Subject: Folding mini camera quadcopter

Hello,

We sell gadgets online under our own brand and want a palm-sized folding quadcopter with a camera that shows its picture on a phone. Buyers are beginners flying indoors or in calm, dry weather at 0 to 40 °C. It is a cheap product, and cost matters more than anything except safety. We expect 200,000 a year.

It should weigh 40 g ready to fly. Folded, with its propellers on, it has to fit a 90 x 90 x 36 mm carton insert, and the arms must not flop about in the parcel. We want 0.12 hours of brisk flight per charge, at a mean draw of 14 W from a 3.7 V supply, and control and picture out to 30 m. It must recharge within 150 minutes from the 5 V micro-USB leads we already stock. Customers will buy spare batteries and change them without tools, so please keep EN IEC 62115 in mind for anything they handle.

The camera should set by hand anywhere from level to at least 40 degrees down and stay there in flight.

Most returns in this class are broken propellers and things snapped by thumbs. A customer must be able to replace a propeller by hand. The craft should take a 10 N finger on top of any motor, 10 N on the camera's face and 20 N on its back.

Our maker is a toy moulder. Its tools open in two halves, with one side slide at most. Final assembly is by hand, on a line with no soldering stations.

Regards,
Product manager

## Design

**What the numbers ask for**

Brisk flight at 14 W for 0.12 h takes 14 × 0.12 = 1.68 Wh. A 3.7 V, 500 mAh pouch cell holds 1.85 Wh and weighs 10 g. A 400 mAh cell would hold 1.48 Wh and fall short, so a quarter of the 40 g goes on the cell.

The hardest handling load is the finger on a motor. Standing on the ground, a foot under each motor takes it straight down. Held by the body, the arm sees 10 N × 19.5 mm = 195 mN·m at its pivot.

**Folding without loading the latch**

Arms that hinge downward on level axes would put that 195 mN·m on the latch. With upright pivots the push runs along the axis, and the post takes its moment. The motor's reaction, 0.87 mN·m at full power, presses each arm against its open stop, so the latch only has to hold against knocks and shaking.

Each arm swings 120° to lie beside a waist 29.6 mm wide. The pivots stand 53.4 mm apart lengthwise, and each folded arm reaches 26.15 mm toward the other, which leaves 1.1 mm between them. That limits the arm to about 19.5 mm. Without the waist, the folded motor pods would clear the 36.2 mm wide body by only 0.2 mm.

Open, the rotors stand 85 mm apart across and 70.5 mm lengthwise. Folded, the two propellers of a side lie parallel, 40° off the craft's length, and pass over the roof. The result is about 80 x 79 x 32 mm.

**Pivot and detent**

A post moulded in the upper shell, 3.5 mm across at its root, passes through the arm and ends in a boss of the lower shell. A 1.4 x 5 screw from below closes each one, so four screws hold both the body and the arms.

A springy pawl hangs from each shoulder's roof and clicks into notches 20° apart on the arm's rim. It is drawn 0.2 mm into its notch, so it always presses and takes up the pivot's play. I estimate that it holds 15 mN·m, against at most 0.0039 × 9.81 × 19.5 = 0.75 mN·m from the weight of a 3.9 g arm. This should keep the arms still in the parcel, but it has to be tested.

**Lift from four small motors**

Brushless motors would need a controller each, which a cheap product can't carry. Gearing brushed motors down adds two gears, a shaft and bearings at every corner. Direct drive needs neither: a 7 x 16 mm coreless motor turns a 48.8 mm propeller.

Hover takes an estimated 0.52 mN·m at 21,500 rpm against a rating of 0.7. Full power takes 0.87 against a peak of 1.0. At the brief's 14 W they run near full lift, at 0.52 × 16 / 11.5 = 0.72, just over the rating: a higher-rated motor or a throttle limit is needed. Winding heat in hover is 0.73² × 1 Ω = 0.5 W, about 0.7 W with friction, and openings at the top and bottom of each pod let air past the can. With all four loading the cell, I expect 16 g of lift each, 64 g in all. Diagonal rotors turn alike, so their torques cancel.

**Arms in two halves**

The leads leave the motor's bottom and must run inside the arm. A closed tube with these pockets can't be drawn from a two-half tool, so each arm splits at mid-height. An arch on the lower half snaps over a barb on the upper. Polypropylene suits the snap and runs on the ABS post.

At the beam's inner end the finger's moment is 10 × 15.4 = 154 N·mm. If the halves slide on each other, two half-shells of about 8 mm⁴ each carry it at 154 × 2.2 / 16 = 21 MPa, against a yield near 30. At the cap's edge, 4.35 mm further out, a finger makes it 27 MPa, too close: the beam's 0.7 mm walls must thicken.

Folding winds 2.98 mm × 2.09 rad = 6 mm of lead round a sleeve, and a loop in the body has 8 mm to give. The leads pass the post on the side away from the pawl, so the lower halves come in two hands.

**A battery that strangers handle**

A bare pouch on a plug lead is lighter, but customers would bend and puncture it. I put the cell, charger, protection and thermistor in a welded polypropylene case that slides in at the tail. A sprung catch bites 0.7 mm behind the body's sill.

Charging runs at 0.3 A: 500 / 300 is 100 minutes, plus the slow end. At 0.5 A the charger would shed (5 − 3.7) × 0.5 = 0.65 W beside the cell instead of 0.39 W.

The craft draws 5.7 A at most. The battery connector has two 4.7 A pins a pole.

**A camera that stays where it is put**

The camera tilts from level to 45° down on two 2 mm pins. A rubber ring on each is squeezed from 1 mm to 0.71 mm. I estimate 6 mN·m of friction against 0.3 from weight and flex.

A 10 N push at the face's edge, 7.7 mm off centre, puts 8.8 N on one pin: 8.8 × 1.35 / 0.785 = 15 MPa, against a yield near 40 for ABS.

**Boards, leads and antennas**

The flight board, 22 x 44 x 0.8 mm, lies level above the battery with the video module taped beneath it. Motor leads end in 2.5 A plugs, for 1.35 A at most. Clockwise motors have two-way plugs and anticlockwise ones three-way, so no arm plugs in at a corner of the other hand. The two antennas weave through pegs at opposite ends of the body, clear of the boards.

**Moulding 200,000 sets**

Eleven moulded pieces justify hard tools. The shells and camera are ABS, with 0.9 mm skins on the shells. The arms, propellers and battery case are polypropylene. Only the upper shell needs a slide, for the leaning nose and its two lights. The shoulders blend into the body with 0.45 mm rounds, because a crash bends them there.

**Assembly and service**

Everything with a lead, bar the sealed battery, goes into the upper shell, lying on its back: lights, flight board, arms, plugs, video module, camera. The lower shell carries no lead; it goes on next and lifts off for repair. Propellers and battery follow. Soldering is finished earlier, on the boards, lights and battery.

**Check against the brief**

- Mass 40 g: missed. I expect 46 g, of which cell and motors are 20.8 g. Lift is then only 1.4 times the weight. Saving 6 g of the other 25.2 g would thin shells and arms that must still take the finger loads, so I ask the buyer before release: is 46 g acceptable?
- Folded size: met, 80 x 79 x 32 mm in 90 x 90 x 36, with the blades set parallel.
- Arms still in the parcel: to be tested.
- 3.7 V supply: met, one 3.7 V cell.
- 0.12 h at 14 W: 0.17 Wh in hand on paper, less the landing reserve and the cell's losses; draw and time to be tested, and the cell enlarged if short.
- Recharge in 150 minutes: about 110 expected, to be tested.
- Micro-USB charging and tool-free battery change: met by the pack's own socket and thumb catch, but the battery charges only out of the craft, since its socket faces inward.
- Camera range: met, 45° against 40°. Holding in flight: to be tested.
- Finger loads: the camera pins work out, and so does the beam with the finger centred on the motor. A finger on the pod's outer edge (with the thicker beam), the arms' roots, the camera's cheeks, the posts, the shoulders, the roof with its power button, and the motor's rear cap under a push on the hub are to be tested.
- Picture on a phone, range of 30 m and 0 to 40 °C: to be tested.
- EN IEC 62115: missed as drawn, since a pin can reach the pouch through the slits round the battery's catch. The rest is to be tested.
- Propeller change by hand: to be tested. Pressing one on loads the motor's rear cap. A propeller of the wrong hand pushes down and can flip the craft at take-off, so the hubs' tops and the undersides of the motor pods bear matching moulded bars, one for anticlockwise and two for clockwise. The bars can't stop a mix-up, so whether beginners heed them belongs to the test.
- Fingers at the bare blades: not shown safe. Injury has to be tested, and guards added if it fails; the model has none.
- One slide a tool (the upper shell's only), no soldering on the final line: met.
- Cost: not costed; tools, parts and labour must be priced before release.

Slits 0.8 mm wide round the battery's catch lie under the pouch, and a pin could reach it when the pack is out. Before release, an unbroken plastic sheet, laid in the case under the pouch and turned up behind it, must part the catch from the pouch; its thickness against a pin, the height it takes above the catch's swing, and its weight, have to be worked out. Pressed in, the catch leaves only 7 − 6.64 = 0.36 mm free under the pouch's rear end, about half the case's 0.7 mm wall. The model still lacks this sheet.

Other points stay open. The power button only drops an electronic latch, so removing the battery is the only true isolation, which the instructions must say. The pivots run plastic on plastic and will wear; how many folds they last has to be tested. The camera and video modules' outlines need confirming with their suppliers.

design.py (build123d, millimetres) builds the pieces and their assembly, and ends with product, the parts list, where each made piece names the folder of its shop programs. Its other words: bodies: what moves as one, the first standing still; joins: how the copies of a body hold; joints: a tree, each at 0 in the pose drawn; after: joints that move first; holds_by: the pair that keeps a setting, or hand, or load; stops: copies that meet at the end of a range; followers: pushed along until they touch; cables: drawn only; order: each copy with the way it comes from, and how far; show: about six seconds of the product at work; comes_out: pulls right out; limbs: a latch, tab or flap that bends as part of its piece; yearly: how many are made in a year; spec: the ratings, loads, sizes and flows of such a product; drives: what moves each axis; tools: tool points with their payload; balances: it walks, flies, swims or balances; tolerances: datums, sizes and fits that matter, by piece. Part 1 of 2:

FILE: design.py
"""Palm-sized folding camera quadcopter: nose toward -y, the craft's left side toward +x, feet on z = 0."""
import functools
import math

from build123d import *


SKIN, ROOF, WALL, RIB, DRAFT, RIB_DRAFT = 0.9, 0.9, 0.7, 0.9, 1.0, 0.7  # walls in ABS; the shells' tops; walls in PP; ribs
SEAM = 16.5  # where the shells and the arm halves meet
INSIDE_R, COLLAR_R = SKIN / 2, 0.3  # the shells' inside corners; those in the narrow channels under and beside the tail's collar
SHUT_OFF = 3.5  # lean of an opening's edge where the two halves of a mould shut on each other

# Axes
PIVOT_X, PIVOT_Y, ARM_ANGLE, ARM_LENGTH, FOLD = 25, 26.7, 26, 19.5, 120
CORNERS = {"front left": (1, -1), "front right": (-1, -1), "rear left": (1, 1), "rear right": (-1, 1)}
CLOCKWISE, ANTICLOCKWISE = ("front right", "rear left"), ("front left", "rear right")  # diagonal rotors turn alike, so their torques cancel
BLADE_ANGLES = {"front left": 65, "front right": 116, "rear left": 120, "rear right": 59}
TILT_Y, TILT_Z, TILT = -27, 12, 45

# Body in plan, half outlines from the nose to the tail
WAIST_X = 14.8
FLANK = [(17.4, -29), (18.1, -10.2), (WAIST_X, -6.6), (WAIST_X, 11), (17.7, 14.2), (15, 29), (8.4, 35.2)]
TAIL_Y, CHEEK = 36.6, (16.3, -33.4)
NOSE_Y, NOSE_CORNER, NOSE_LEAN = -41.3, (9.3, -40.2), 9.5
NOSE_KINK, NOSE_RISE = -33, 15.5  # ahead of this y the seam climbs by this angle

# Top: y, height of the middle, valley x and z, ridge x and z, height at the hood's edge
CROWN = [(-45, 23.6, 8.7, 23.5, 10.1, 25.0, 22.6), (-35, 25.5, 9.1, 25.2, 10.2, 26.6, 24.0), (-22, 27.1, 9.4, 26.6, 10.3, 27.7, 24.7),
         (-9, 28.0, 9.6, 27.5, 10.4, 28.0, 24.8), (4, 28.3, 8.7, 27.9, 9.5, 28.1, 24.6), (17, 28.1, 7.7, 27.8, 8.5, 27.9, 24.2), (29, 27.6, 6.8, 27.4, 7.6, 27.5, 23.8)]
HOOD_EDGE_X, HOOD_BAND = 16.3, (3.5, 4.0)
VALLEY_R = 3  # under the roof's two valleys
DECK_Z, HUMP, HUMP_END, HUMP_R, HUMP_SLOPE = 25, [(14.4, -18), (9.3, 26.2)], 28, 4.5, 24
COLLAR = [(0, 26.1), (7.2, 25.9), (8.3, 27), (19, 24.8)]
TROUGH, TROUGH_END = [(12.9, 5), (11.9, 27), (8.6, 31)], 32.3
LEDGE = (22, (13.4, 22.8))  # height of its outer edge; x and z of its inner edge
NOSE_GROOVE, MID_GROOVE, GROOVE_W, GROOVE_DEEP = [(0, -35.8), (10.2, -34.5), (17.2, -31.3)], [(0, -9.6), (11.2, -9.2), (13.5, -4.7)], 0.45, 0.3
CHEEK_GROOVE_Y = -31.6
BUTTON_Y, BUTTON_R, BUTTON_SLIT, BUTTON_NECK = 3.6, 4.25, 0.55, 3.4
STEM_Y, STEM_D, STEM_GAP, BUTTON_RELIEF = 0.9, 1.6, 0.15, 0.25
EYE_X, EYE_Z, EYE_SEAT_Y, EYE_D = 12.8, 20.8, -33.5, 3.1  # seat of a T-1 (3 mm) LED
EYE_DISH, EYE_DEEP = [(-3.9, 3.4), (3.4, 2.1), (4.0, -2.7), (-2.8, -2.2)], 0.5

# Underside
BELLY_Z, BELLY_CHAMFER, CHIN_FOOT, CHIN_SLOPE = 2.6, (1.6, 1.1), (-25.2, 3.2), 0.5
VENTS, VENT_PITCH, VENT_W, VENT_DEEP, VENT_Y = 8, 3, 2, 1, (-14.7, 22)
VENT_HOLES, VENT_HOLE_PITCH, VENT_HOLE_D = 10, 3.5, 1
WINDOW_X, WINDOW_SILL, WINDOW_FRONT, BAFFLE_Y = 9.1, 5.75, -37.7, -35.6
BAY_Z, BAY_X, BAY_Y = BELLY_Z + SKIN + VENT_DEEP, 13.2, 30.5  # the bay's floor is level from its mouth on
JAMB, JAMB_FLARE = (12.4, 29.3), 28  # foot of the mouth's side, and its angle in plan
LATCH_X, LATCH_Y, LATCH_RIBS, LATCH_RIB_PITCH, LATCH_RIB = 4.5, (27.2, 33.8), 3, 1.5, (6, 0.8, 0.5)
GUIDE_Z, GUIDE_WALL_Y, BAY_RUNNER_X, BAY_RAMP, CHEEK_X = (5.8, 15), 23, 8, 3, 10.7
KEEPERS_Y, KEEPER_RAMP = [(-15.2, -10.5), (19.8, 30.5)], (3, 1.3)

# Shoulders and folding pivots
SHOULDER_R, SHOULDER_FLARE, SHOULDER_BACK, SHOULDER_Z, SHOULDER_CHAMFER = 6, 4, 15.5, (10.4, 23.3), 0.85
MOUTH_Z, MOUTH_R = (11.3, 21.6), 3.6
POST_D, POST_END, PILOT_D, PILOT_TOP = 3.5, 12.9, 1.1, 21.8
BOSS_D, BOSS_TOP, SCREW_SEAT, COUNTERBORE_D, SCREW_CLEAR = 5.2, 13.7, 12, 3.2, 1.6
PAWL_PRELOAD, PAWL_TIP, PAWL_FACE, PAWL_BACK, PAWL_W, PAWL_CORNER, PAWL_END = 0.2, 0.1, 4.95, 5.95, 3, 0.3, 11.55

# Arms
ROOT_R, ROOT_Z, RIM_R, RIM_TOP, RIM_GAP = 4.1, (11.4, 22.3), 4.85, 12.5, 55
NOTCH_PITCH, NOTCH_R, NOTCH_ANGLE, LEAD_SLOT, LEAD_SLOT_Z = 20, 4.44, 100, (95, 250), 14.6
BEAM = [(1.5, 3.7, 12.2, 20.4), (16.5, 2.7, 13.7, 19.8)]  # x, half width, underside, top
RIDGE_W, RIDGE_Z = 2.4, 21.1
POD_R, POD_Z, POD_CHAMFER, POD_STEP, CAP_R, CAP_TOP, CAP_HOLE = 5.3, 4.5, (1.3, 2.8), 23.6, 4.35, 26.3, 5
FOOT_D, POD_NOTCH, CAP_WINDOW, CAP_SLOT = 2.1, (3.2, 9.9), (1.8, 25.2), 4.6
HOOK_W, HOOK_BAR, HOOK_R, HOOK_Z, BARB_W, BARB_CATCH = 6.2, 1.1, (5.9, 6.7), (13.6, 19.5), 3, 0.4
RIM_CHAMFER = 0.3  # under the rim, clear of the round in the shoulder's floor
POD_END, SPIGOT_H, SLEEVE_TOP, MOTOR_PRESS, SNAP_PLAY = 0.8, 2, 18.3, 0.06, 0.05
POD_BAR = (2.2, 3, 1.2, POD_Z + 0.1, POD_Z - 0.3)  # mark of the rotor's hand: inner and outer edge from the rotor's axis, half length, root and end

# Rotors: coreless motor 716 with a 0.8 shaft
MOTOR_D, MOTOR_L, SHAFT_D, SHAFT_OUT = 7, 16, 0.8, 5
MOTOR_TOP = CAP_TOP - POD_END
HUB_D, HUB_H, HUB_Z, HUB_PRESS, BLADE_Z = 4.4, 5.4, 26.8, 0.03, 2.9
HUB_BORE = MOTOR_TOP + SHAFT_OUT - HUB_Z
HUB_BAR = (0.75, 1.35, 0.8, HUB_H, HUB_H - 0.3)  # the same mark, sunk in the hub's top
# radius, leading edge, trailing edge, pitch angle
BLADE = [(1.1, 1.3, -1.4, 28), (3.5, 2.2, -2.6, 22), (7, 3.0, -3.6, 18), (12, 3.7, -4.2, 14), (17, 3.9, -4.1, 11), (20.5, 3.2, -3.4, 9), (23, 2.0, -2.2, 8), (24, 1.1, -1.2, 8), (24.4, 0.35, -0.4, 8)]
BLADE_T, BLADE_EDGE, BLADE_CAMBER = 0.9, 0.45, 0.04

# Camera, about its tilt axis
CAM_W, CAM_H, CAM_R, CAM_FACE, CAM_BEZEL, CAM_SPLIT, CAM_REAR = 17.4, 9.5, 1.4, -10.3, (1.4, 1.0), -1.2, 3
LENS_D, BARREL_D, TRUNNION_D, TRUNNION_X = 4, 5.4, 2, 11
CAM_WALL, SENSOR_W, SENSOR_Y, FLEX_X = 1.1, 6.5, (-6.2, -3.4), 3.5
RING_CORD, RING_ROOM = 1, 0.71  # O-ring 2 x 1 of 50 Shore on each pin, squeezed 29%: about 6 mN m of friction against 0.3 from flex and weight

PACK_X, PACK_FRONT, PACK_Z, PACK_PLAY, RAIL_X, CAP_Y = 11.2, -16.1, (BAY_Z + 0.15, SEAM - 0.1), 0.2, 12.3, 27.2
PACK_SIDE, PACK_CORNER, PACK_CHIN = 0.8, (0.8, 1.2), (1.8, 1)  # upright walls; lead-ins of the nose, in plan and from the side
TONGUE_X, TONGUE_T, TONGUE_ROOT, TONGUE_SLIT, LATCH_BITE, LATCH_PLAY, LATCH_LIFT = 6.2, 1.1, 19, 0.8, 0.7, 0.2, 4.4
CELL, CELL_Y, CELL_Z, CELL_RUNNER_X, CELL_RUNNER_L = (20, 35, 8), 13.5, 7, 7.6, 7
CHARGER, CHARGER_Y, CHARGER_Z, CHARGE_LAMP, USB_X, USB_PORT = (20.4, 9.8), -10.3, 11.9, (7.2, 3.5), 5.5, 8  # micro-USB B
CHARGER_STOP = 1.1  # thickness of the wall behind the charge board, which takes the push of the USB plug
PCB_CORNER, CELL_PADS = 1, {"plus": (0.9, 3.2), "minus": (-1.8, 3.2), "sensor": (3.1, 3.7)}
# Power connector: 2.54 pin header with 0.64 square pins, and its low socket; two ways a pole
POWER_X, POWER_WAYS, POWER_PITCH, POWER_PIN, POWER_PIN_L, POWER_SOCKET_L, POWER_HOLE_D = -4.6, 4, 2.54, 0.64, 5.8, 5, 1
SOCKET_LEG, PLUG_LEG = 1, 1.3
POWER_W, POWER_PLUG_Y = POWER_WAYS * POWER_PITCH, PACK_FRONT - 1.1
POWER_SOCKET_LEGS_Y, POWER_PLUG_LEGS_Y = PACK_FRONT + 0.1 + POWER_SOCKET_L + SOCKET_LEG, POWER_PLUG_Y - POWER_PITCH - PLUG_LEG
GUIDE_X, LID_Z = PACK_X + PACK_PLAY, PACK_Z[1] - WALL

# Flight board and what hangs on it
PCB_T, BOARD_W, BOARD_Y, BOARD_Z = 0.8, 22, (-23, 21), 21.2
BOARD_SCREWS, BOARD_PINS, BOARD_PIN_D = [(8.6, -15), (-8.6, 10.5)], [(-8.6, -15), (8.6, 10.5)], 1.2
SOCKET_PITCH, SOCKET_L, SOCKET_H, SOCKET_IN, PLUG_H, LEAD_DROP = 1.2, 4.5, 1.4, 0.3, 1.65, 1  # Molex Pico-EZmate 78171 and 78172, pressed in from above
MOTOR_SOCKET_Y, LIGHTS_SOCKET_X, VIDEO_SOCKET, ANTENNA_PAD = {-1: -7.9, 1: 17.3}, 4.9, (-0.6, 14.9), (4.2, 13.3)
VIDEO_LEADS = {0: "red", 2: "black", 3: "yellow", 4: "white"}  # by way: battery, ground, enable, serial line
SWITCH, SWITCH_H, SWITCH_TRAVEL = (4.2, 3.2, 1.8), 2.5, 0.2
BAROMETER, FOAM, TAPE, WIFI, WIFI_Y = (6.8, -2.8), (5, 5, 4), (10, 13, 1), (12, 24), -2
FOAM_CORNER, FOAM_ROOM = 1, 3.7  # over the sensor, 0.95 high, the foam is squeezed 31%
ANTENNA_Z, ANTENNA_PEGS_Y, PEG_D, PEG_PITCH, PEG_OFFSET = 22.3, (-38.3, 29.6), 1, 4, 0.6  # a wire woven through three staggered pegs stays put
BOARD_TOP = BOARD_Z + PCB_T
POWER_Z = CHARGER_Z + PCB_T
POWER_AXIS = POWER_Z + POWER_PITCH / 2
UP, DOWN = (Align.CENTER, Align.CENTER, Align.MIN), (Align.CENTER, Align.CENTER, Align.MAX)


def tan(angle):
    return math.tan(math.radians(angle))


def polar(r, angle):
    return r * math.cos(math.radians(angle)), r * math.sin(math.radians(angle))


def flipped(points):
    return [(-x, y) for x, y in reversed(points)]


def plan(half, front=None, rear=None, inset=0.0, radius=0.0):
    """A symmetric outline from its half; front and rear bow its ends out to that y."""
    with BuildSketch() as outline:
        with BuildLine():
            Polyline(half)
            Polyline(flipped(half))
            for (x, y), bow in ((half[0], front), (half[-1], rear)):
                if bow is None:
                    Line((x, y), (-x, y))
                else:
                    ThreePointArc((x, y), (0, bow), (-x, y))
        make_face()
        if inset:
            offset(amount=-inset, kind=Kind.INTERSECTION)
        if radius:
            fillet(outline.vertices(), radius)
    return outline.face()


def polygon(points):
    return Face(Wire.make_polygon([(*point, 0) for point in points]))


def oblong(x0, x1, y0, y1):
    return polygon([(x0, y0), (x1, y0), (x1, y1), (x0, y1)])


def disc(d, x=0.0, y=0.0):
    return Face(Wire.make_circle(d / 2, Plane((x, y, 0))))


def sector(r, start, end):
    with BuildSketch() as outline:
        with BuildLine():
            Polyline(polar(r, start), (0, 0), polar(r, end))
            CenterArc((0, 0), r, start, end - start)
        make_face()
    return outline.face()


def drawn(face, z0, z1, lean=DRAFT):
    """An outline drawn from z0 to z1, narrowing by its draft."""
    way = Vector(0, 0, math.copysign(1, z1 - z0))
    with BuildPart() as prism:
        extrude(face.translate((0, 0, z0)), abs(z1 - z0), dir=way)
        if lean:
            sides = [side for side in prism.faces() if abs(side.normal_at().Z) < 0.5]
            draft(sides, Plane((0, 0, z0), z_dir=way), lean)
    return prism.solid()


def turned(profile, x=0.0, y=0.0):
    """A solid of revolution about an upright axis, from (r, z) points."""
    return Solid.revolve(Plane.XZ * polygon(profile), 360, Axis.Z).translate((x, y, 0))


def across(profile, half=40.0):
    """A side view of (y, z) points, drawn across the craft."""
    return Solid.extrude(Plane.YZ.offset(-half) * polygon(profile), (2 * half, 0, 0))


def along(profile, y0, y1):
    """A front view of (x, z) points, drawn along the craft."""
    return Solid.extrude(Plane.XZ.offset(-y0) * polygon(profile), (0, y1 - y0, 0))


def roof_edges(room, above):
    """Where the roof of a room meets its steep walls, over that height."""
    roofs = {edge for face in room.faces() if face.normal_at().Z > 0.5 and face.center().Z > above for edge in face.edges()}
    return ShapeList(edge for face in room.faces() if abs(face.normal_at().Z) < 0.5 for edge in face.edges() if edge in roofs)


def both_sides(shape):
    return [shape, shape.mirror(Plane.YZ)]


def at_pivots(shape):
    """Four copies of a feature that is drawn about a pivot, with the arm along +x and the fold toward +y."""
    front = both_sides(shape.rotate(Axis.Z, -ARM_ANGLE).translate((PIVOT_X, -PIVOT_Y, 0)))
    return front + [copy.mirror(Plane.XZ) for copy in front]


# ---------------------------------------------------------------- outer form of the body


def seam_z(y):
    return SEAM + max(NOSE_KINK - y, 0) * tan(NOSE_RISE)


def under_seam():
    return across([(-70, -20), (70, -20), (70, SEAM), (NOSE_KINK, SEAM), (-70, seam_z(-70))], 70)


def hull(z1, inset=0.0):
    """The body's walls from the seam up or down to z1; the outer ones lean out at the nose."""
    z0 = SEAM + math.copysign(3 * bool(inset), SEAM - z1)
    flank = list(FLANK)
    if z1 > SEAM:  # above the seam the waist's slanted ends run on into the hump
        for inner, outer in ((2, 1), (3, 4)):
            flank[inner] = tuple(2 * a - b for a, b in zip(FLANK[inner], FLANK[outer]))
    if inset:
        return drawn(plan([NOSE_CORNER, CHEEK, *flank], NOSE_Y, TAIL_Y, inset - 3 * tan(DRAFT), 0.8), z0, z1)
    lean = (32 - SEAM) * tan(NOSE_LEAN)
    with BuildPart() as walls:
        outline = plan([(CHEEK[0] - 3, -46), *flank], None, TAIL_Y, radius=1.5)
        add(drawn(outline, z0, z1))
        if z1 < SEAM:
            add(drawn(outline, SEAM, SEAM + 4, 0))
        wide = (NOSE_CORNER[0] + 3 * (CHEEK[0] - NOSE_CORNER[0]), NOSE_CORNER[1] + 3 * (CHEEK[1] - NOSE_CORNER[1]))
        add(drawn(plan([NOSE_CORNER, wide, (wide[0], 50)], NOSE_Y, None, -lean), 32, 0, NOSE_LEAN), mode=Mode.INTERSECT)
    return walls.solid()


@functools.cache
def crown(inset=0.0):
    """The arched top with its two ridges, lofted from the nose to the tail."""
    with BuildPart() as top:
        for y, middle, valley_x, valley_z, ridge_x, ridge_z, edge_z in CROWN:
            ridge = (ridge_x + 2 * inset, ridge_z - 2 * inset * (ridge_z - edge_z) / (HOOD_EDGE_X - ridge_x) - 1.1 * inset)
            side = (HOOD_EDGE_X + HOOD_BAND[0], edge_z - HOOD_BAND[1] - 1.5 * inset)
            half = [(valley_x + 0.4 * inset, valley_z - inset), ridge, (HOOD_EDGE_X - 0.4 * inset, edge_z - 0.9 * inset), side, (side[0], 10)]
            with BuildSketch(Plane.XZ.offset(-y)) as section:
                add(plan(half, middle - inset))
                if not inset:
                    fillet([v for v in section.vertices() if abs(abs(v.X) - ridge_x) < 0.01], 0.5)
                    fillet([v for v in section.vertices() if abs(abs(v.X) - HOOD_EDGE_X) < 0.01], 2)
                elif inset == ROOF:
                    fillet([v for v in section.vertices() if abs(abs(v.X) - half[0][0]) < 0.01], VALLEY_R)
        loft()
    return top.solid()


def shoulder_plan(inset=0.0):
    r = SHOULDER_R - inset
    touch, back = polar(r, 90 - SHOULDER_FLARE), inset - SHOULDER_BACK
    end = (back, touch[1] + (touch[0] - back) * tan(SHOULDER_FLARE))
    with BuildSketch() as outline:
        with BuildLine():
            Polyline(touch, end, (end[0], -end[1]), (touch[0], -touch[1]))
            ThreePointArc(touch, (r, 0), (touch[0], -touch[1]))
        make_face()
    return outline.face()


def shoulder(z1, inset=0.0):
    """Half a shoulder about its pivot, from the seam up or down to z1."""
    with BuildPart() as half:
        add(drawn(shoulder_plan(inset), SEAM + math.copysign(bool(inset), SEAM - z1), z1))
        rim = half.edges().group_by(Axis.Z)[-1 if z1 > SEAM else 0].sort_by(Axis.X)[1:]
        if not inset:
            chamfer(rim, SHOULDER_CHAMFER)
        elif inset == SKIN:
            fillet(rim, INSIDE_R)
    return half.solid()


def blended(body, z1):
    """The body with its four shoulders from the seam to z1, rounded where their sides and flats meet its walls, since a crash bends them there."""
    shoulders = at_pivots(shoulder(z1))
    with BuildPart() as form:
        add([body, *shoulders])
        roots = new_edges(body, *shoulders, combined=form.part).filter_by(lambda edge: edge.length > 3)
        upright = roots.filter_by(lambda edge: abs(edge.tangent_at().Z) > 0.9)
        level = roots.filter_by(lambda edge: edge.length > 10 and abs(edge.center().Z - z1) < 0.01)
        fillet(upright + level, INSIDE_R)
    return form.solid()


@functools.cache
def mouth():
    """The window that an arm sweeps; its round ends are the open and the folded stop."""
    (x0, half0, *_), (x1, half1, *_) = BEAM
    taper = math.degrees(math.atan((half0 - half1) / (x1 - x0)))
    half = half0 + x0 * tan(taper) + 0.02
    with BuildPart() as slab:
        with BuildSketch(Plane.YZ):
            with Locations((20 - half, sum(MOUTH_Z) / 2)):
                RectangleRounded(40, MOUTH_Z[1] - MOUTH_Z[0], MOUTH_R)
        extrude(amount=20, both=True)
    opened = slab.solid().rotate(Axis.Z, taper)
    with BuildPart() as window:
        add(opened)
        add(opened.mirror(Plane.XZ).rotate(Axis.Z, FOLD), mode=Mode.INTERSECT)
        add(turned([(0, 10), (11, 10), (11.6, SEAM), (11, 23), (0, 23)]), mode=Mode.INTERSECT)
    return window.solid()


@functools.cache
def upper_form(inset=0.0):
    """Hood, hump, deck, tail collar and shoulder roofs; with an inset, the room under them."""
    top, walls = inset * ROOF / SKIN, hull(31, inset)
    with BuildPart() as hood:
        add(walls)
        add(drawn(oblong(-25, 25, -50, 0), 10, 32, 0), mode=Mode.INTERSECT)
        add(drawn(plan(HUMP, None, HUMP_END, 1.1 * inset - 1.2 * tan(HUMP_SLOPE), HUMP_R - inset), DECK_Z - 1.2, 29.5, HUMP_SLOPE))
        add(crown(top), mode=Mode.INTERSECT)
        if inset == SKIN:
            fillet(roof_edges(hood.part, SEAM).filter_by(lambda edge: not FLANK[1][1] < edge.center().Y < 0), INSIDE_R)  # all but the waist's short slants
    with BuildPart() as tail:
        ridge = [(x + inset * (0 < x < 9) * 1.2, z - 1.15 * top) for x, z in COLLAR]
        add(along(flipped(ridge[1:]) + ridge + [(ridge[-1][0], 10), (-ridge[-1][0], 10)], 6, 42))
        add(drawn(plan(TROUGH, None, TROUGH_END, -inset - 0.5), 30, DECK_Z - top, 6), mode=Mode.SUBTRACT)
        add(walls, mode=Mode.INTERSECT)
        if inset == SKIN:
            fillet(roof_edges(tail.part, DECK_Z - top + 0.1), COLLAR_R)
    with BuildPart() as form:
        steps = [(WAIST_X + 2 * tan(DRAFT), SEAM - 2), (WAIST_X - (LEDGE[0] - SEAM) * tan(DRAFT), LEDGE[0]), LEDGE[1], (LEDGE[1][0] - 0.15, DECK_Z)]
        half = [(x - inset, z - top * (z > SEAM)) for x, z in steps]
        add(along(half + flipped(half), FLANK[1][1], FLANK[4][1]))
        if inset == SKIN:
            levels = form.edges().filter_by(Axis.Y).group_by(Axis.Z)
            fillet(levels[1] + levels[3], INSIDE_R)  # under the ledge and the deck
        add([hood.part, tail.part])
        if inset:
            add(at_pivots(shoulder(SHOULDER_Z[1] - top, inset)))
        else:
            deck = form.edges().filter_by_position(Axis.Z, DECK_Z - 0.01, DECK_Z + 0.01).filter_by(lambda edge: edge.center().Y > FLANK[3][1])
            fillet(deck.filter_by(lambda edge: edge.length > 3), COLLAR_R)  # the feet of the hump and the collar
    return form.solid() if inset else blended(form.solid(), SHOULDER_Z[1])


def chin_y(z):
    return CHIN_FOOT[0] - CHIN_SLOPE * (z - CHIN_FOOT[1])


@functools.cache
def lower_form(inset=0.0):
    """Tub, chin, nose plate and shoulder floors; with an inset, the room in them."""
    floor, (wide, high) = BELLY_Z + inset, (size * (1 - inset / 3) for size in BELLY_CHAMFER)
    back, kink = inset * math.hypot(1, CHIN_SLOPE), SEAM - ROOF
    nose = [(chin_y(22) + back, 22)] if inset else [(chin_y(kink), kink), (NOSE_KINK, kink), (-50, seam_z(-50) - ROOF), (-50, 22)]
    with BuildPart() as form:
        add(hull(floor, inset))
        add(across([(-60, floor + high), (60, floor + high), (60, -5), (-60, -5)]), mode=Mode.SUBTRACT)
        edge = plan([(CHEEK[0] - 3, -46), *FLANK], None, TAIL_Y, inset + (SEAM - floor - high) * tan(DRAFT))
        add(drawn(edge, floor + high, floor, math.degrees(math.atan(wide / high))))
        add(hull(floor - 1, inset), mode=Mode.INTERSECT)
        add(across([(50, 22), (50, 0), (chin_y(0) + back, 0), *nose]), mode=Mode.INTERSECT)
        if inset == SKIN:
            chin = form.faces().filter_by(lambda face: face.normal_at().Y < -0.5).sort_by(SortBy.AREA)[-1]
            fillet(chin.edges().sort_by(Axis.Z)[:-1], INSIDE_R)
        if inset:
            add(at_pivots(shoulder(SHOULDER_Z[0] + inset * ROOF / SKIN, inset)))
            half = (VENTS - 1) * VENT_PITCH / 2 + VENT_W / 2 + inset
            add(drawn(oblong(-half, half, VENT_Y[0] - inset, VENT_Y[1] + inset), BELLY_Z, floor + VENT_DEEP, 0), mode=Mode.SUBTRACT)
        else:
            add(under_seam(), mode=Mode.INTERSECT)
    return form.solid() if inset else blended(form.solid(), SHOULDER_Z[0])


# ---------------------------------------------------------------- shells


def groove(half):
    """A panel line across the top."""
    line = [Vector(*point) for point in half]
    with BuildSketch() as band:
        with BuildLine():
            ThreePointArc(line[1], line[0], (-line[1].X, line[1].Y))
            Line(line[1], line[2])
            Line((-line[1].X, line[1].Y), (-line[2].X, line[2].Y))
            offset(amount=GROOVE_W / 2)
        make_face()
    return drawn(band.face(), 20, 30, 0).cut(crown().translate((0, 0, -GROOVE_DEEP)))


def eye_plane():
    """The leaning facet at the left corner of the nose, with its origin on the light's axis."""
    run = (Vector(*CHEEK) - Vector(*NOSE_CORNER)).normalized()
    out = Vector(run.Y, -run.X, -tan(NOSE_LEAN))
    y = NOSE_CORNER[1] + (EYE_X - NOSE_CORNER[0]) * run.Y / run.X - (EYE_Z - SEAM) * tan(NOSE_LEAN) / run.X
    return Plane((EYE_X, y, EYE_Z), run, out)


def eye_bores():
    return both_sides(Solid.make_cylinder(EYE_D / 2, 9, Plane((EYE_X, EYE_SEAT_Y + 0.2, EYE_Z), z_dir=(0, -1, 0))))


def eye_dish():
    """The shallow pocket round a light; its inner side is flat enough to draw forward."""
    floor = [(x + (0.9 if x < 0 else -0.4), y - math.copysign(0.4, y)) for x, y in EYE_DISH]
    rim = [(x - 0.2 * (x < 0), y) for x, y in EYE_DISH]
    with BuildPart() as dish:
        for depth, corners in ((0.1, rim), (-EYE_DEEP, floor)):
            with BuildSketch(eye_plane().offset(depth)) as outline:
                Polygon(*reversed(corners), align=None)
                fillet(outline.vertices(), 0.7)
        loft()
    return dish.solid()


def pawl():
    """A springy finger that hangs from a shoulder's roof; its nose clicks through the notches of the arm's rim.

    It is drawn unbent, reaching into the notch by its preload, which also takes up the pivot's play. Lifted 0.45 over a tooth, it holds about 15 mN m."""
    nose, roof, top = NOTCH_R - PAWL_PRELOAD, SHOULDER_Z[1] - ROOF, SHOULDER_Z[1] - ROOF / 2
    spread = tan(NOTCH_ANGLE / 2)
    half = [(-nose - PAWL_TIP / spread, PAWL_TIP), (-PAWL_FACE, (PAWL_FACE - nose) * spread), (-PAWL_FACE, PAWL_W / 2), (-PAWL_BACK, PAWL_W / 2)]
    with BuildSketch() as section:
        add(polygon(half + [(x, -y) for x, y in reversed(half)]))
        fillet([v for v in section.vertices() if abs(v.Y) > PAWL_W / 2 - 0.01], PAWL_CORNER)
    with BuildPart() as finger:
        add(drawn(section.face(), PAWL_END, top, -RIB_DRAFT))
        add(drawn(oblong(-PAWL_BACK - 1, 1 - nose, -PAWL_W / 2 - 1, PAWL_W / 2 + 1), roof, top, 0))  # lies in the roof
        root = finger.faces().filter_by_position(Axis.Z, roof - 0.01, roof + 0.01)[0].inner_wires()[0]
        fillet(root.edges(), INSIDE_R)  # every click bends it here
        add(along([(-nose + 0.1, PAWL_END + 0.5), (-nose - 0.5, PAWL_END - 0.1), (-nose + 0.1, PAWL_END - 0.1)], -2, 2), mode=Mode.SUBTRACT)  # lead-in for the rim
    return finger.solid()


def rooted(post, face, end):
    """A pivot's post or boss, with a round where it leaves the wall's face; its end lies in the wall."""
    with BuildPart() as foot:
        add([post, drawn(disc(BOSS_D + 2), face, end, 0)])
        fillet(foot.edges().filter_by_position(Axis.Z, face - 0.01, face + 0.01).sort_by(SortBy.RADIUS)[0], INSIDE_R)
    return foot.solid()


def antenna_pegs(y):
    return [(step * PEG_PITCH, y + PEG_OFFSET * (1 if step else -1)) for step in (-1, 0, 1)]


def camera_finger():
    """Hangs beside the camera and grips its friction ring; the saddle at its end holds the pin while the lower shell goes on."""
    inner, r = CAM_W / 2 + RING_ROOM, TRUNNION_D / 2
    end = TILT_Z + 0.75 * r
    with BuildPart() as finger:
        add(drawn(oblong(inner, CHEEK_X - 0.1, TILT_Y - r, TILT_Y + r), end, 25.8, -RIB_DRAFT))
        add(Solid.make_cylinder(r + 0.05, 5, Plane((CAM_W / 2, TILT_Y, TILT_Z), z_dir=(1, 0, 0))), mode=Mode.SUBTRACT)
        add(along([(inner - 0.1, end + 0.8), (inner + 0.4, end - 0.1), (inner - 0.1, end - 0.1)], TILT_Y - 2, TILT_Y + 2), mode=Mode.SUBTRACT)
    return finger.solid()


def make_upper_shell():
    inside, roof = upper_form(SKIN / 2), 28
    with BuildPart() as ribs:
        for x, y in BOARD_SCREWS:
            add(drawn(disc(3.2, x, y), BOARD_TOP, roof, -DRAFT))
        for x, y in BOARD_PINS:
            add(drawn(disc(2.2, x, y), BOARD_TOP, roof, -DRAFT))
            add(turned([(0, BOARD_Z - 0.4), (0.35, BOARD_Z - 0.4), (BOARD_PIN_D / 2, BOARD_Z), (BOARD_PIN_D / 2, BOARD_TOP), (0, BOARD_TOP)], x, y))
        add(drawn(disc(STEM_D, 0, STEM_Y), BOARD_TOP + SWITCH_H + STEM_GAP, roof, -DRAFT))
        x, y = BAROMETER
        for u in (-1.2, 1.2):  # press the foam on the barometer
            add(drawn(oblong(x + u - RIB / 2, x + u + RIB / 2, y - 2, y + 2), BOARD_TOP + FOAM_ROOM, roof, -RIB_DRAFT))
        for y0, y1 in KEEPERS_Y:  # hold the battery's rails down, and keep the motor leads' slack out of its bay
            add(both_sides(drawn(oblong(GUIDE_X, GUIDE_X + RIB, y0, y1), SEAM, roof, -RIB_DRAFT)))
        (run, rise), end = KEEPER_RAMP, KEEPERS_Y[0][1] + 0.1
        add(across([(end - run, SEAM), (end, SEAM + rise), (end, SEAM)]), mode=Mode.SUBTRACT)
        add(drawn(oblong(-RIB / 2, RIB / 2, LATCH_Y[1] - 1.5, TAIL_Y), SEAM, roof, -RIB_DRAFT))  # backs the lid over the catch's stop
        for y in ANTENNA_PEGS_Y:
            add([drawn(disc(PEG_D, *peg), ANTENNA_Z - 1, roof, -RIB_DRAFT) for peg in antenna_pegs(y)])
        add(both_sides(drawn(oblong(10.4, 17, EYE_SEAT_Y - 0.05 - RIB, EYE_SEAT_Y - 0.05), EYE_Z - 2.4, roof, -RIB_DRAFT)))  # seat the lights' flanges
        add(drawn(oblong(0.2 - CAM_W / 2, CAM_W / 2 - 0.2, BAFFLE_Y, BAFFLE_Y + RIB), TILT_Z + CAM_H / 2 - 0.05, roof, -RIB_DRAFT))  # shuts the nose over the camera, and is its level stop
        add(inside, mode=Mode.INTERSECT)
    with BuildPart() as shell:
        add(upper_form())
        add(upper_form(SKIN), mode=Mode.SUBTRACT)
        add(under_seam(), mode=Mode.SUBTRACT)
        add(at_pivots(mouth()), mode=Mode.SUBTRACT)
        add(ribs.part)
        # Pivot posts, detent pawls and the fingers that carry the camera
        top = SHOULDER_Z[1] - ROOF / 2
        end_r = POST_D / 2 - (top - POST_END) * tan(RIB_DRAFT)
        post = [(PILOT_D / 2 + 0.15, POST_END), (end_r - 0.3, POST_END), (end_r, POST_END + 0.3), (POST_D / 2, top), (0, top), (0, PILOT_TOP), (PILOT_D / 2 - 0.08, PILOT_TOP), (PILOT_D / 2 + 0.02, POST_END + 0.3)]
        add(at_pivots(rooted(turned(post), SHOULDER_Z[1] - ROOF, top)))
        add(at_pivots(pawl()))
        add(both_sides(camera_finger()))
        with Locations(*[(x, y, BOARD_TOP) for x, y in BOARD_SCREWS]):
            Cylinder(PILOT_D / 2, 3.8, align=UP, mode=Mode.SUBTRACT)
        # Panel lines
        add([groove(NOSE_GROOVE), groove(MID_GROOVE)], mode=Mode.SUBTRACT)
        add(both_sides(drawn(oblong(CHEEK[0] + 0.2, 18, CHEEK_GROOVE_Y - 0.2, CHEEK_GROOVE_Y + 0.2), 18.5, 26, -RIB_DRAFT)), mode=Mode.SUBTRACT)
        # Power button: a disc cut free but for its neck, with the standby sign sunk in it
        with BuildSketch(Plane((0, BUTTON_Y, 26))):
            Circle(BUTTON_R)
            Circle(BUTTON_R - BUTTON_SLIT, mode=Mode.SUBTRACT)
            Rectangle(BUTTON_NECK, BUTTON_R + 1, align=(Align.CENTER, Align.MIN), mode=Mode.SUBTRACT)
        extrude(amount=3, mode=Mode.SUBTRACT)
        add(drawn(oblong(-2.4, 2.4, BUTTON_Y, BUTTON_Y + BUTTON_R + 2.5), 26, CROWN[4][1] - ROOF + BUTTON_RELIEF, 5), mode=Mode.SUBTRACT)  # thins the neck
        with BuildSketch(Plane((0, BUTTON_Y, CROWN[4][1] - GROOVE_DEEP))):
            Circle(2.8)
            Circle(2.3, mode=Mode.SUBTRACT)
            Rectangle(2.4, 3, align=(Align.CENTER, Align.MIN), mode=Mode.SUBTRACT)
            with Locations((0, 1.7)):
                SlotOverall(3.4, 0.5, rotation=90)
        extrude(amount=1, mode=Mode.SUBTRACT)
        # Eyes
        add(both_sides(eye_dish()), mode=Mode.SUBTRACT)
        add(eye_bores(), mode=Mode.SUBTRACT)
    return shell.part


def camera_window():
    return drawn(oblong(-WINDOW_X, WINDOW_X, WINDOW_FRONT, TILT_Y + 5), WINDOW_SILL, 22, -RIB_DRAFT)


def battery_mouth(end=40):
    """The opening in the tail; its jambs carry on the funnel's flare."""
    x, y = JAMB
    return drawn(plan([JAMB, (x + (end - y) * tan(JAMB_FLARE), end)]), BAY_Z, 22, -SHUT_OFF)


def catch_notch():
    """Open toward the tail, so that the thumb on the catch draws the battery out."""
    return drawn(oblong(-LATCH_X - 0.3, LATCH_X + 0.3, LATCH_Y[0] - 0.3, 40), 1, BAY_Z + 1, 0)


def bay_guide():
    """One side of the bay: a funnel and a wall at the mouth, then a low rail that runs to the battery's stop."""
    low, high = GUIDE_Z
    x = GUIDE_X - (PACK_Z[1] - high) * tan(DRAFT)
    funnel = [(x, PACK_FRONT + 1), (x, CAP_Y - 0.4), (BAY_X, BAY_Y - 0.3)]
    back = [(BAY_X + 1.2, BAY_Y - 0.8), (x + RIB - 0.1, CAP_Y - 0.6), (x + RIB - 0.1, PACK_FRONT + 1)]
    with BuildPart() as guide:
        add(drawn(polygon(funnel + back), high, BELLY_Z, -DRAFT))
        add(across([(-20, low), (GUIDE_WALL_Y - 1, low), (GUIDE_WALL_Y, high + 1), (-20, high + 1)]), mode=Mode.SUBTRACT)
    return guide.solid()


def plug_posts():
    """Two channels that take the ends of the power plug as the shells close; their backs are the battery's stop."""
    half, top, play = POWER_W / 2, POWER_Z + POWER_PITCH, 0.15
    y0, y1 = POWER_PLUG_Y - POWER_PITCH - play, POWER_PLUG_Y + play
    pocket = oblong(-half - play, half + play, y0, y1)
    with BuildPart() as posts:
        add(drawn(oblong(-half - play - RIB, half + play + RIB, y0 - RIB, PACK_FRONT), top - 0.4, BELLY_Z, -RIB_DRAFT))
        add(drawn(pocket, POWER_Z, BELLY_Z, RIB_DRAFT), mode=Mode.SUBTRACT)
        add(drawn(pocket, POWER_Z, top, -RIB_DRAFT), mode=Mode.SUBTRACT)
        add(drawn(pocket, top - 1.1, top, -30), mode=Mode.SUBTRACT)
        add(drawn(oblong(0.7 - half, half - 0.7, y0 - 3, y1 + 3), top, BELLY_Z - 1, RIB_DRAFT), mode=Mode.SUBTRACT)
    return [post.translate((POWER_X, 0, 0)) for post in posts.solids()]


def make_lower_shell():
    floor, step = BELLY_Z + SKIN, VENT_Y[1] + SKIN
    with BuildPart() as ribs:
        add(both_sides(bay_guide()))
        add(both_sides(drawn(oblong(BAY_RUNNER_X, BAY_RUNNER_X + RIB, step - 0.5, 40), BAY_Z, BELLY_Z, 0)))
        add(across([(step - 0.5, BAY_Z), (step, BAY_Z), (step + BAY_RAMP, floor), (step - 0.5, floor)], GUIDE_X))
        add(both_sides(drawn(oblong(LATCH_X, TONGUE_X + 0.3, LATCH_Y[1] + LATCH_PLAY, 40), BAY_Z, BELLY_Z, 0)))  # the catch's ears lock ahead of these
        add(both_sides(drawn(oblong(CAM_W / 2 + RING_ROOM, CHEEK_X, -33, TILT_Y + 3), TILT_Z + 2, BELLY_Z, -RIB_DRAFT)))
        add(plug_posts())
        add(lower_form(SKIN / 2), mode=Mode.INTERSECT)
    with BuildPart() as shell:
        add(lower_form())
        add(lower_form(SKIN), mode=Mode.SUBTRACT)
        add(at_pivots(mouth()), mode=Mode.SUBTRACT)
        add(ribs.part)
        add([camera_window(), battery_mouth(), catch_notch()], mode=Mode.SUBTRACT)
        # Pivot bosses, which take the posts' ends and the screws
        floor, socket = SHOULDER_Z[0], POST_D / 2 - 0.03
        boss = [(0, floor + 0.5), (BOSS_D / 2, floor + 0.5), (BOSS_D / 2, BOSS_TOP - 0.3), (BOSS_D / 2 - 0.3, BOSS_TOP), (0, BOSS_TOP)]
        add(at_pivots(rooted(turned(boss), floor + ROOF, floor + 0.5)))
        hole = [(0, floor), (COUNTERBORE_D / 2, floor), (COUNTERBORE_D / 2, SCREW_SEAT), (SCREW_CLEAR / 2, SCREW_SEAT), (SCREW_CLEAR / 2, POST_END), (socket, POST_END), (socket, BOSS_TOP), (0, BOSS_TOP)]
        add(at_pivots(turned(hole)), mode=Mode.SUBTRACT)
        # Slots for the camera's pins, and seats with a lead-in for their friction rings
        seat = CAM_W / 2 + RING_ROOM
        for r, x, flare in ((TRUNNION_D / 2 + 0.1, TRUNNION_X + 1, 0.3), (TRUNNION_D / 2 + RING_CORD, seat, 0.05)):
            with BuildSketch(Plane.YZ):
                with Locations((TILT_Y, TILT_Z)):
                    Circle(r)
                    Polygon((-r, 0), (r, 0), (r + 0.02, 1.6), (r + flare, 2.1), (-r - flare, 2.1), (-r - 0.02, 1.6), align=None)
            extrude(amount=x, both=True, mode=Mode.SUBTRACT)
        ramp = [(seat - 0.05, TILT_Z + 0.9), (seat + 0.5, TILT_Z + 2.1)]
        add(along(ramp + flipped(ramp), TILT_Y - 1.9, TILT_Y + 1.9), mode=Mode.SUBTRACT)
        # Ribbed, perforated belly
        with BuildSketch(Plane((0, sum(VENT_Y) / 2, BELLY_Z))):
            with GridLocations(VENT_PITCH, 0, VENTS, 1):
                Rectangle(VENT_W, VENT_Y[1] - VENT_Y[0])
        extrude(amount=VENT_DEEP, taper=3, mode=Mode.SUBTRACT)
        with BuildSketch(Plane((0, sum(VENT_Y) / 2, BELLY_Z))):
            with GridLocations(VENT_PITCH, VENT_HOLE_PITCH, VENTS, VENT_HOLES):
                Circle(VENT_HOLE_D / 2)
        extrude(amount=VENT_DEEP + SKIN, mode=Mode.SUBTRACT)
    return shell.part


# ---------------------------------------------------------------- arms: pivot on the z axis, pod at +x


def beam(up, inset=0.0):
    """The oval beam above or below the seam."""
    with BuildPart() as half:
        for x, width, bottom, top in BEAM:
            with BuildSketch(Plane((x, 0, SEAM), (0, 1, 0), (1, 0, 0))):
                Ellipse(width - inset, (top - SEAM if up else SEAM - bottom) - inset)
        loft()
    return half.solid()


def hook_opening():
    """The way under the hook's arch."""
    with BuildPart() as opening:
        with BuildSketch(Plane((ARM_LENGTH, 0, HOOK_Z[1] - HOOK_BAR), (0, 1, 0), (1, 0, 0))) as outline:
            Trapezoid(HOOK_W - 2 * HOOK_BAR + 0.2, 8, 90 - RIB_DRAFT, align=(Align.CENTER, Align.MAX))
            fillet(outline.vertices().group_by(Axis.Y)[-1], 0.4)
        extrude(amount=8)
    return opening.solid()


def hook():
    """The arch that stands up from the outside of a pod's bottom half and snaps over the top half's barb."""
    (inner, outer), (foot, top) = HOOK_R, HOOK_Z
    with BuildPart() as arch:
        with BuildSketch(Plane((ARM_LENGTH, 0, foot), (0, 1, 0), (1, 0, 0))) as outline:
            Rectangle(HOOK_W, top - foot, align=(Align.CENTER, Align.MIN))
            fillet(outline.vertices().group_by(Axis.Y)[-1], 1.5)
        extrude(amount=8)
        add(hook_opening(), mode=Mode.SUBTRACT)
        band = [(POD_R - 0.4, foot - 1), (outer - 0.05, foot + 0.8), (outer, SEAM), (outer - 0.05, top + 1), (inner + 0.05, top + 1), (inner, SEAM), (POD_R - 0.4, SEAM)]
        add(turned(band, ARM_LENGTH), mode=Mode.INTERSECT)
    return arch.solid()


def barb():
    tip, catch = HOOK_R[0] + BARB_CATCH, HOOK_Z[1] - HOOK_BAR - SNAP_PLAY
    with BuildPart() as lug:
        add(turned([(POD_R - 0.4, SEAM + 0.1), (POD_R - 0.1, SEAM + 0.1), (tip, catch - 0.5), (tip, catch), (POD_R - 0.4, catch)], ARM_LENGTH))
        add(drawn(oblong(ARM_LENGTH, ARM_LENGTH + 8, -BARB_W / 2, BARB_W / 2), SEAM, catch, 0), mode=Mode.INTERSECT)
    return lug.solid()


def cap_vents():
    """Channels up the inside of a pod that break out of the collar; the wash runs in through them, down the can and out of the notches."""
    width, top = CAP_WINDOW
    with BuildPart() as openings:
        add(drawn(oblong(0, 6, -CAP_SLOT / 2, CAP_SLOT / 2), POD_STEP + 0.7, POD_STEP - 2, -RIB_DRAFT))
        add(drawn(oblong(-width / 2, width / 2, -6, 6), top, POD_STEP - 2, -RIB_DRAFT))
        add(turned([(0, POD_STEP - 2), (CAP_R + 0.11, POD_STEP - 2), (CAP_R + 0.04, CAP_TOP), (0, CAP_TOP)]), mode=Mode.INTERSECT)
    return openings.solid().translate((ARM_LENGTH, 0, 0))


def motor_ribs(z0, z1, r):
    """Four ribs that stand in from a pod's wall to radius r, narrowing from z0 to z1."""
    rib = drawn(oblong(r, POD_R - 0.4, -WALL / 2, WALL / 2), z1, z0, -RIB_DRAFT)
    return [rib.rotate(Axis.Z, angle).translate((ARM_LENGTH, 0, 0)) for angle in (45, 135, 225, 315)]

def make_arm_top():
    root_top, bore, inner = ROOT_Z[1], POST_D / 2 + 0.1, POD_R - WALL
    ceiling = root_top - 1.1
    with BuildPart() as arm:
        add(turned([(0, SEAM), (ROOT_R, SEAM), (ROOT_R - 0.1, root_top - 0.3), (ROOT_R - 0.4, root_top), (0, root_top)]))
        pod = [(0, SEAM), (POD_R, SEAM), (POD_R - 0.1, POD_STEP - 0.4), (CAP_R + 0.45, POD_STEP), (CAP_R, POD_STEP), (CAP_R - 0.05, CAP_TOP - 0.3), (CAP_R - 0.35, CAP_TOP), (0, CAP_TOP)]
        add(turned(pod, ARM_LENGTH))
        add([beam(True), barb()])
        with BuildSketch(Plane((BEAM[0][0], 0, RIDGE_Z), (0, 1, 0), (1, 0, 0))) as ridge:
            Trapezoid(RIDGE_W + 1.2, 2.4, 76, align=(Align.CENTER, Align.MAX))
            fillet(ridge.vertices().group_by(Axis.Y)[-1], 0.5)
        extrude(amount=BEAM[1][0] - BEAM[0][0])
        split(bisect_by=Plane.XY.offset(SEAM), keep=Keep.TOP)
        # Rooms for the leads, the post and the motor, and three ribs that centre on the bottom half's sleeve
        add(beam(True, WALL), mode=Mode.SUBTRACT)
        add(drawn(oblong(BEAM[0][0], BEAM[1][0], WALL - RIDGE_W / 2, RIDGE_W / 2 - WALL), RIDGE_Z - WALL, SEAM, -8), mode=Mode.SUBTRACT)
        room = [(0, SEAM), (ROOT_R - WALL, SEAM), (ROOT_R - WALL - 0.1, ceiling), (bore, ceiling), (bore, root_top - 0.3), (bore + 0.3, root_top), (0, root_top)]
        add(turned(room), mode=Mode.SUBTRACT)
        rib = drawn(oblong(bore + WALL + 0.05, ROOT_R - 0.4, -WALL / 2, WALL / 2), SLEEVE_TOP - 1.2, ceiling + 0.3, -RIB_DRAFT)
        add([rib.rotate(Axis.Z, angle) for angle in (75, 180, 285)])
        seat = (MOTOR_D - MOTOR_PRESS) / 2
        room = [(0, SEAM), (inner, SEAM), (inner - 0.1, POD_STEP - 0.9), (seat + 0.4, POD_STEP - 0.6), (seat, POD_STEP), (seat, MOTOR_TOP), (CAP_HOLE / 2, MOTOR_TOP), (CAP_HOLE / 2, CAP_TOP), (0, CAP_TOP)]
        add(turned(room, ARM_LENGTH), mode=Mode.SUBTRACT)
        add(cap_vents(), mode=Mode.SUBTRACT)
    return arm.part


def pod_notches():
    width, top = POD_NOTCH
    with BuildPart() as notch:
        with BuildSketch(Plane((ARM_LENGTH, -3.1, top), (1, 0, 0), (0, -1, 0))):
            RectangleRounded(width, top - POD_Z + 1, 0.5, align=(Align.CENTER, Align.MAX))
        extrude(amount=4)
    return [notch.solid(), notch.solid().mirror(Plane.XZ)]


def hand_bar(near, far, half, z0, z1, turn=0):
    """A bar beside a rotor's axis that tells its hand: anticlockwise pieces have one, clockwise ones two."""
    return drawn(oblong(near, far, -half, half), z0, z1).rotate(Axis.Z, turn)


def make_arm_bottom_ccw():
    """For an anticlockwise rotor: it folds toward +y, and its leads pass the post on the -y side, away from the pawl."""
    low, bore, inner, seat_z = ROOT_Z[0], BOSS_D / 2 + 0.1, POD_R - WALL, MOTOR_TOP - MOTOR_L
    (wide, high), foot, post = POD_CHAMFER, FOOT_D / 2, POST_D / 2 + 0.1
    with BuildPart() as rim:
        add(turned([(0, low), (RIM_R - RIM_CHAMFER, low), (RIM_R, low + RIM_CHAMFER), (RIM_R, RIM_TOP - 0.15), (ROOT_R, RIM_TOP), (0, RIM_TOP)]))
        add(drawn(sector(6, -RIM_GAP, RIM_GAP), low, SEAM, 0), mode=Mode.SUBTRACT)
        with BuildSketch(Plane.XY.offset(low)):
            with PolarLocations(NOTCH_R, 13, 180 - FOLD, 13 * NOTCH_PITCH):
                Polygon((0, 0), polar(0.9, -NOTCH_ANGLE / 2), polar(0.9, NOTCH_ANGLE / 2), align=None)
        extrude(amount=3, mode=Mode.SUBTRACT)
    with BuildPart() as arm:
        add(turned([(0, low), (ROOT_R, low), (ROOT_R, SEAM), (0, SEAM)]))
        add(rim.part)
        side = POD_R - (SEAM - POD_Z - high) * tan(DRAFT)
        add(turned([(0, POD_Z), (side - wide, POD_Z), (side, POD_Z + high), (POD_R, SEAM), (0, SEAM)], ARM_LENGTH))
        with BuildSketch(Plane((ARM_LENGTH, 0, 0), (1, 0, 0), (0, -1, 0))):
            with BuildLine():
                Polyline((0, 0), (0, POD_Z), (foot + 0.4, POD_Z), (foot + 0.05, POD_Z - 0.5), (foot - 0.1, foot - 0.1))
                RadiusArc((foot - 0.1, foot - 0.1), (0, 0), foot - 0.1)
            make_face()
        revolve(axis=Axis((ARM_LENGTH, 0, 0), (0, 0, 1)))
        add(beam(False))
        split(bisect_by=Plane.XY.offset(SEAM), keep=Keep.BOTTOM)
        add(hook())
        # The leads' channel runs round a sleeve that keeps them off the post; a web shuts its other side
        add(beam(False, WALL), mode=Mode.SUBTRACT)
        add(turned([(0, LEAD_SLOT_Z), (ROOT_R - WALL, LEAD_SLOT_Z), (ROOT_R - WALL, SEAM), (0, SEAM)]), mode=Mode.SUBTRACT)
        add(drawn(sector(6, *LEAD_SLOT), LEAD_SLOT_Z, 20, 0), mode=Mode.SUBTRACT)
        sleeve = post + WALL
        add(turned([(0, low + 0.5), (bore + WALL, low + 0.5), (bore + WALL, LEAD_SLOT_Z), (sleeve + 0.05, LEAD_SLOT_Z), (sleeve, SLEEVE_TOP - 0.3), (sleeve - 0.2, SLEEVE_TOP), (0, SLEEVE_TOP)]))
        add(drawn(sector(ROOT_R - 0.3, LEAD_SLOT[0] - 20, LEAD_SLOT[0]), LEAD_SLOT_Z, SEAM, 0))
        shelf = LEAD_SLOT_Z - WALL
        room = [(0, low), (bore + 0.3, low), (bore, low + 0.3), (bore, shelf), (post + 0.05, shelf), (post, SLEEVE_TOP - 0.3), (post + 0.2, SLEEVE_TOP), (0, SLEEVE_TOP)]
        add(turned(room), mode=Mode.SUBTRACT)
        # Room and ribs for the motor; the ribs' tips enter the top half
        floor = POD_Z + POD_END
        add(turned([(0, floor), (side - wide - 0.45, floor), (side - WALL, POD_Z + high + 0.2), (inner, SEAM), (0, SEAM)], ARM_LENGTH), mode=Mode.SUBTRACT)
        with BuildPart(mode=Mode.PRIVATE) as ribs:
            tight, top = inner - 0.03, SEAM + SPIGOT_H
            add(motor_ribs(floor - 0.3, top, MOTOR_D / 2 + 0.13))
            add(motor_ribs(floor - 0.3, seat_z, MOTOR_D / 2 - 0.6))
            add(turned([(0, floor - 0.3), (side - wide - 0.3, floor - 0.3), (side - 0.5, POD_Z + high), (inner + 0.2, SEAM), (tight, SEAM), (tight - 0.02, top - 0.3), (tight - 0.3, top), (0, top)], ARM_LENGTH), mode=Mode.INTERSECT)
        add(ribs.part)
        add(pod_notches(), mode=Mode.SUBTRACT)
        add(hand_bar(*POD_BAR).translate((ARM_LENGTH, 0, 0)))
    return arm.part


def make_arm_bottom_cw():
    with BuildPart() as arm:
        add(make_arm_bottom_ccw())
        add(hand_bar(*POD_BAR, 180).translate((ARM_LENGTH, 0, 0)))
        mirror(about=Plane.XZ, mode=Mode.REPLACE)
    return arm.part


# ---------------------------------------------------------------- rotors


def blade_line(lead, trail, pitch):
    """Trailing edge, middle and leading edge of a blade's cambered centre line, as (y, z)."""
    middle = (lead + trail) / 2
    camber = BLADE_CAMBER * (lead - trail)
    return [(y, BLADE_Z + y * tan(pitch) + lift) for y, lift in ((trail, -camber), (middle, 0), (lead, -camber))]


def make_propeller_ccw():
    with BuildPart() as blade:
        for r, lead, trail, pitch in BLADE:
            line = blade_line(lead, trail, pitch)
            thick = BLADE_EDGE + (BLADE_T - BLADE_EDGE) * min((lead - trail) / 2.8, 1)
            faces = [[(y, z + way * t / 2) for (y, z), t in zip(line, (BLADE_EDGE, thick, BLADE_EDGE))] for way in (1, -1)]
            with BuildSketch(Plane.YZ.offset(r)):
                with BuildLine():
                    for face in faces:
                        ThreePointArc(face)
                    Line(faces[0][0], faces[1][0])
                    Line(faces[0][2], faces[1][2])
                make_face()
        loft()
    with BuildPart() as propeller:
        r = HUB_D / 2
        add(turned([(0, 0), (r - 0.25, 0), (r, BLADE_Z), (r - 0.05, HUB_H), (0, HUB_H)]))
        fillet(propeller.edges().group_by(Axis.Z)[-1], 0.4)
        add([blade.solid(), blade.solid().rotate(Axis.Z, 180)])
        bore = (SHAFT_D - HUB_PRESS) / 2  # blind, so that the shaft's end sets the hub's height
        add(turned([(0, 0), (bore + 0.3, 0), (bore, 0.4), (bore, HUB_BORE), (0, HUB_BORE)]), mode=Mode.SUBTRACT)
        add(drawn(disc(SHAFT_D), HUB_H, HUB_H - 0.7, 3), mode=Mode.SUBTRACT)
        add(hand_bar(*HUB_BAR), mode=Mode.SUBTRACT)
    return propeller.part


def make_propeller_cw():
    with BuildPart() as propeller:
        add(make_propeller_ccw())
        add(hand_bar(*HUB_BAR, 180), mode=Mode.SUBTRACT)
        mirror(about=Plane.XZ, mode=Mode.REPLACE)
    return propeller.part


def can():
    """Can, brush cap, tubular magnet and its two bronze bushes; the front face is z = 0."""
    r, bush = MOTOR_D / 2, SHAFT_D / 2 + 0.02
    with BuildPart() as case:
        add(turned([(bush, 0), (r - 0.3, 0), (r, -0.3), (r, -MOTOR_L), (0, -MOTOR_L), (0, 0.8 - MOTOR_L), (0.9, 0.8 - MOTOR_L), (0.9, 2 - MOTOR_L), (r - 0.35, 2 - MOTOR_L),
                    (r - 0.35, -0.5), (r - 1, -0.5), (r - 1, 3.8 - MOTOR_L), (bush, 3.8 - MOTOR_L), (bush, 5.3 - MOTOR_L), (0.8, 5.3 - MOTOR_L), (0.8, -1.5), (bush, -1.5)]))
    return case.part


def armature():
    """Shaft, commutator and cup winding."""
    r, shaft = MOTOR_D / 2, SHAFT_D / 2
    with BuildPart() as rotor:
        add(turned([(0, SHAFT_OUT), (shaft - 0.15, SHAFT_OUT), (shaft, SHAFT_OUT - 0.3), (shaft, 3.7 - MOTOR_L), (r - 0.85, 3.7 - MOTOR_L), (r - 0.85, -1.2), (r - 0.5, -1.2),
                    (r - 0.5, 2.6 - MOTOR_L), (0.8, 2.6 - MOTOR_L), (0.8, 0.85 - MOTOR_L), (0, 0.85 - MOTOR_L)]))
    return rotor.part


def make_motor_case_cw():
    return can()


def make_motor_case_ccw():
    return can()


def make_motor_rotor_cw():
    return armature()


def make_motor_rotor_ccw():
    return armature()


# ---------------------------------------------------------------- camera: tilt axis on x, looking toward -y


def camera_section(y, inset=0.0):
    with BuildSketch(Plane.XZ.offset(-y)) as section:
        RectangleRounded(CAM_W - 2 * inset, CAM_H - 2 * inset, max(CAM_R - inset, 0.4))
    return section.sketch.face()


def camera_block(rows):
    """A rounded box through (y, inset) rows."""
    return Solid.make_loft([camera_section(y, inset).outer_wire() for y, inset in rows], ruled=True)


def peg(d, y0, y1, x=0.0):
    return Solid.make_cylinder(d / 2, y1 - y0, Plane((x, y0, 0), z_dir=(0, 1, 0)))


def make_camera_housing():
    deep, wide = CAM_BEZEL
    lean = (CAM_SPLIT - CAM_FACE - deep) * tan(RIB_DRAFT)
    with BuildPart() as housing:
        add(camera_block([(CAM_FACE, wide), (CAM_FACE + deep, lean), (CAM_SPLIT, 0)]))
        add(camera_block([(CAM_FACE, wide + 0.5), (CAM_FACE + 0.4, wide + 0.6)]), mode=Mode.SUBTRACT)
        add(camera_block([(CAM_FACE + 1.5, CAM_WALL + 0.4), (CAM_FACE + 1.9, CAM_WALL + lean), (CAM_SPLIT, CAM_WALL)]), mode=Mode.SUBTRACT)
        add(peg(BARREL_D + 2.4, CAM_FACE + 1, CAM_FACE + 3.3).intersect(Solid.make_box(10, 10, 4, Plane((-5, -15, -2)))))  # jaws that grip the lens barrel
        add([peg(LENS_D, CAM_FACE, CAM_FACE + 2), peg(BARREL_D + 0.1, CAM_FACE + 1.5, CAM_FACE + 4)], mode=Mode.SUBTRACT)
    return housing.part


def make_camera_back():
    with BuildPart() as back:
        add(camera_block([(CAM_SPLIT, 0), (0.6, 0), (CAM_REAR, 1.4)]))
        add(camera_block([(CAM_SPLIT - 1.2, CAM_WALL + 0.25), (CAM_SPLIT - 0.9, CAM_WALL + 0.07), (CAM_SPLIT, CAM_WALL + 0.05)]))
        add(camera_block([(CAM_SPLIT - 1.2, 2 * CAM_WALL), (CAM_REAR - CAM_WALL, 2 * CAM_WALL + 0.1)]), mode=Mode.SUBTRACT)
        hollow = camera_block([(CAM_SPLIT - 1.3, CAM_WALL - 0.03), (0.3, CAM_WALL), (CAM_REAR - CAM_WALL, CAM_WALL + 0.95)])
        for wide, high in ((CAM_W - 6, CAM_H), (CAM_W, CAM_H - 6)):  # leaves the spigot only in the corners
            add(hollow.intersect(Solid.make_box(wide, 10, high, Plane((-wide / 2, -5, -high / 2)))), mode=Mode.SUBTRACT)
        for side in (1, -1):
            with BuildSketch(Plane.YZ.offset(side * (CAM_W / 2 - 0.5))):
                Circle(TRUNNION_D / 2)
            extrude(amount=side * (TRUNNION_X - CAM_W / 2 + 0.5))
            with BuildSketch(Plane.YZ.offset(side * CAM_W / 2)):  # backs the friction ring
                Circle(TRUNNION_D / 2 + RING_CORD)
                split(bisect_by=Plane.YZ)
            extrude(amount=-side * CAM_WALL)
        chamfer([edge for group in (0, -1) for edge in back.edges().group_by(Axis.X)[group]], 0.3)
        add(Solid.make_cone(0.7, 0.8, CAM_REAR - 0.5 - SENSOR_Y[1], Plane((-1.5, SENSOR_Y[1], 0), z_dir=(0, 1, 0))))  # holds the module forward
        with Locations((FLEX_X, CAM_REAR, 1)):
            Box(4.6, 2.4, 1.2, mode=Mode.SUBTRACT)
    return back.part


def make_friction_ring():
    with BuildPart() as ring:
        Torus((TRUNNION_D + RING_CORD) / 2, RING_CORD / 2)
    return ring.part


def make_camera_module():
    with BuildPart() as module:
        with Locations((0, sum(SENSOR_Y) / 2, 0)):
            Box(SENSOR_W, SENSOR_Y[1] - SENSOR_Y[0], SENSOR_W)
        add([peg(BARREL_D, CAM_FACE + 1.5, SENSOR_Y[0]), peg(LENS_D - 0.2, CAM_FACE + 0.6, CAM_FACE + 1.5)])
        with Locations((0, CAM_FACE - 0.6, 0)):
            Sphere(1.6, mode=Mode.SUBTRACT)
    return module.part


# ---------------------------------------------------------------- battery module


def pack_plan(inset=0.0):
    """From the nose's cut corners to the sloping shoulders and the part of the tail that belongs to the battery."""
    (x0, y0), (x1, y1) = FLANK[-2:]
    x, (wide, long) = BAY_X - 0.1, PACK_CORNER
    return plan([(PACK_X - wide, PACK_FRONT), (PACK_X, PACK_FRONT + long), (PACK_X, CAP_Y), (x, y0 + (x0 - x) * (y1 - y0) / (x0 - x1)), (x1, y1)], None, TAIL_Y, inset)


def pack_form(inset=0.0):
    bottom, (long, high) = PACK_Z[0] + inset, PACK_CHIN
    foot = PACK_FRONT + long + inset / 4
    with BuildPart() as form:
        add(drawn(pack_plan(inset * PACK_SIDE / WALL), PACK_Z[1], bottom))
        add(across([(foot + long, bottom - high), (foot - 2 * long, bottom + 2 * high), (foot - 2 * long, bottom - high)]), mode=Mode.SUBTRACT)
    return form.solid()
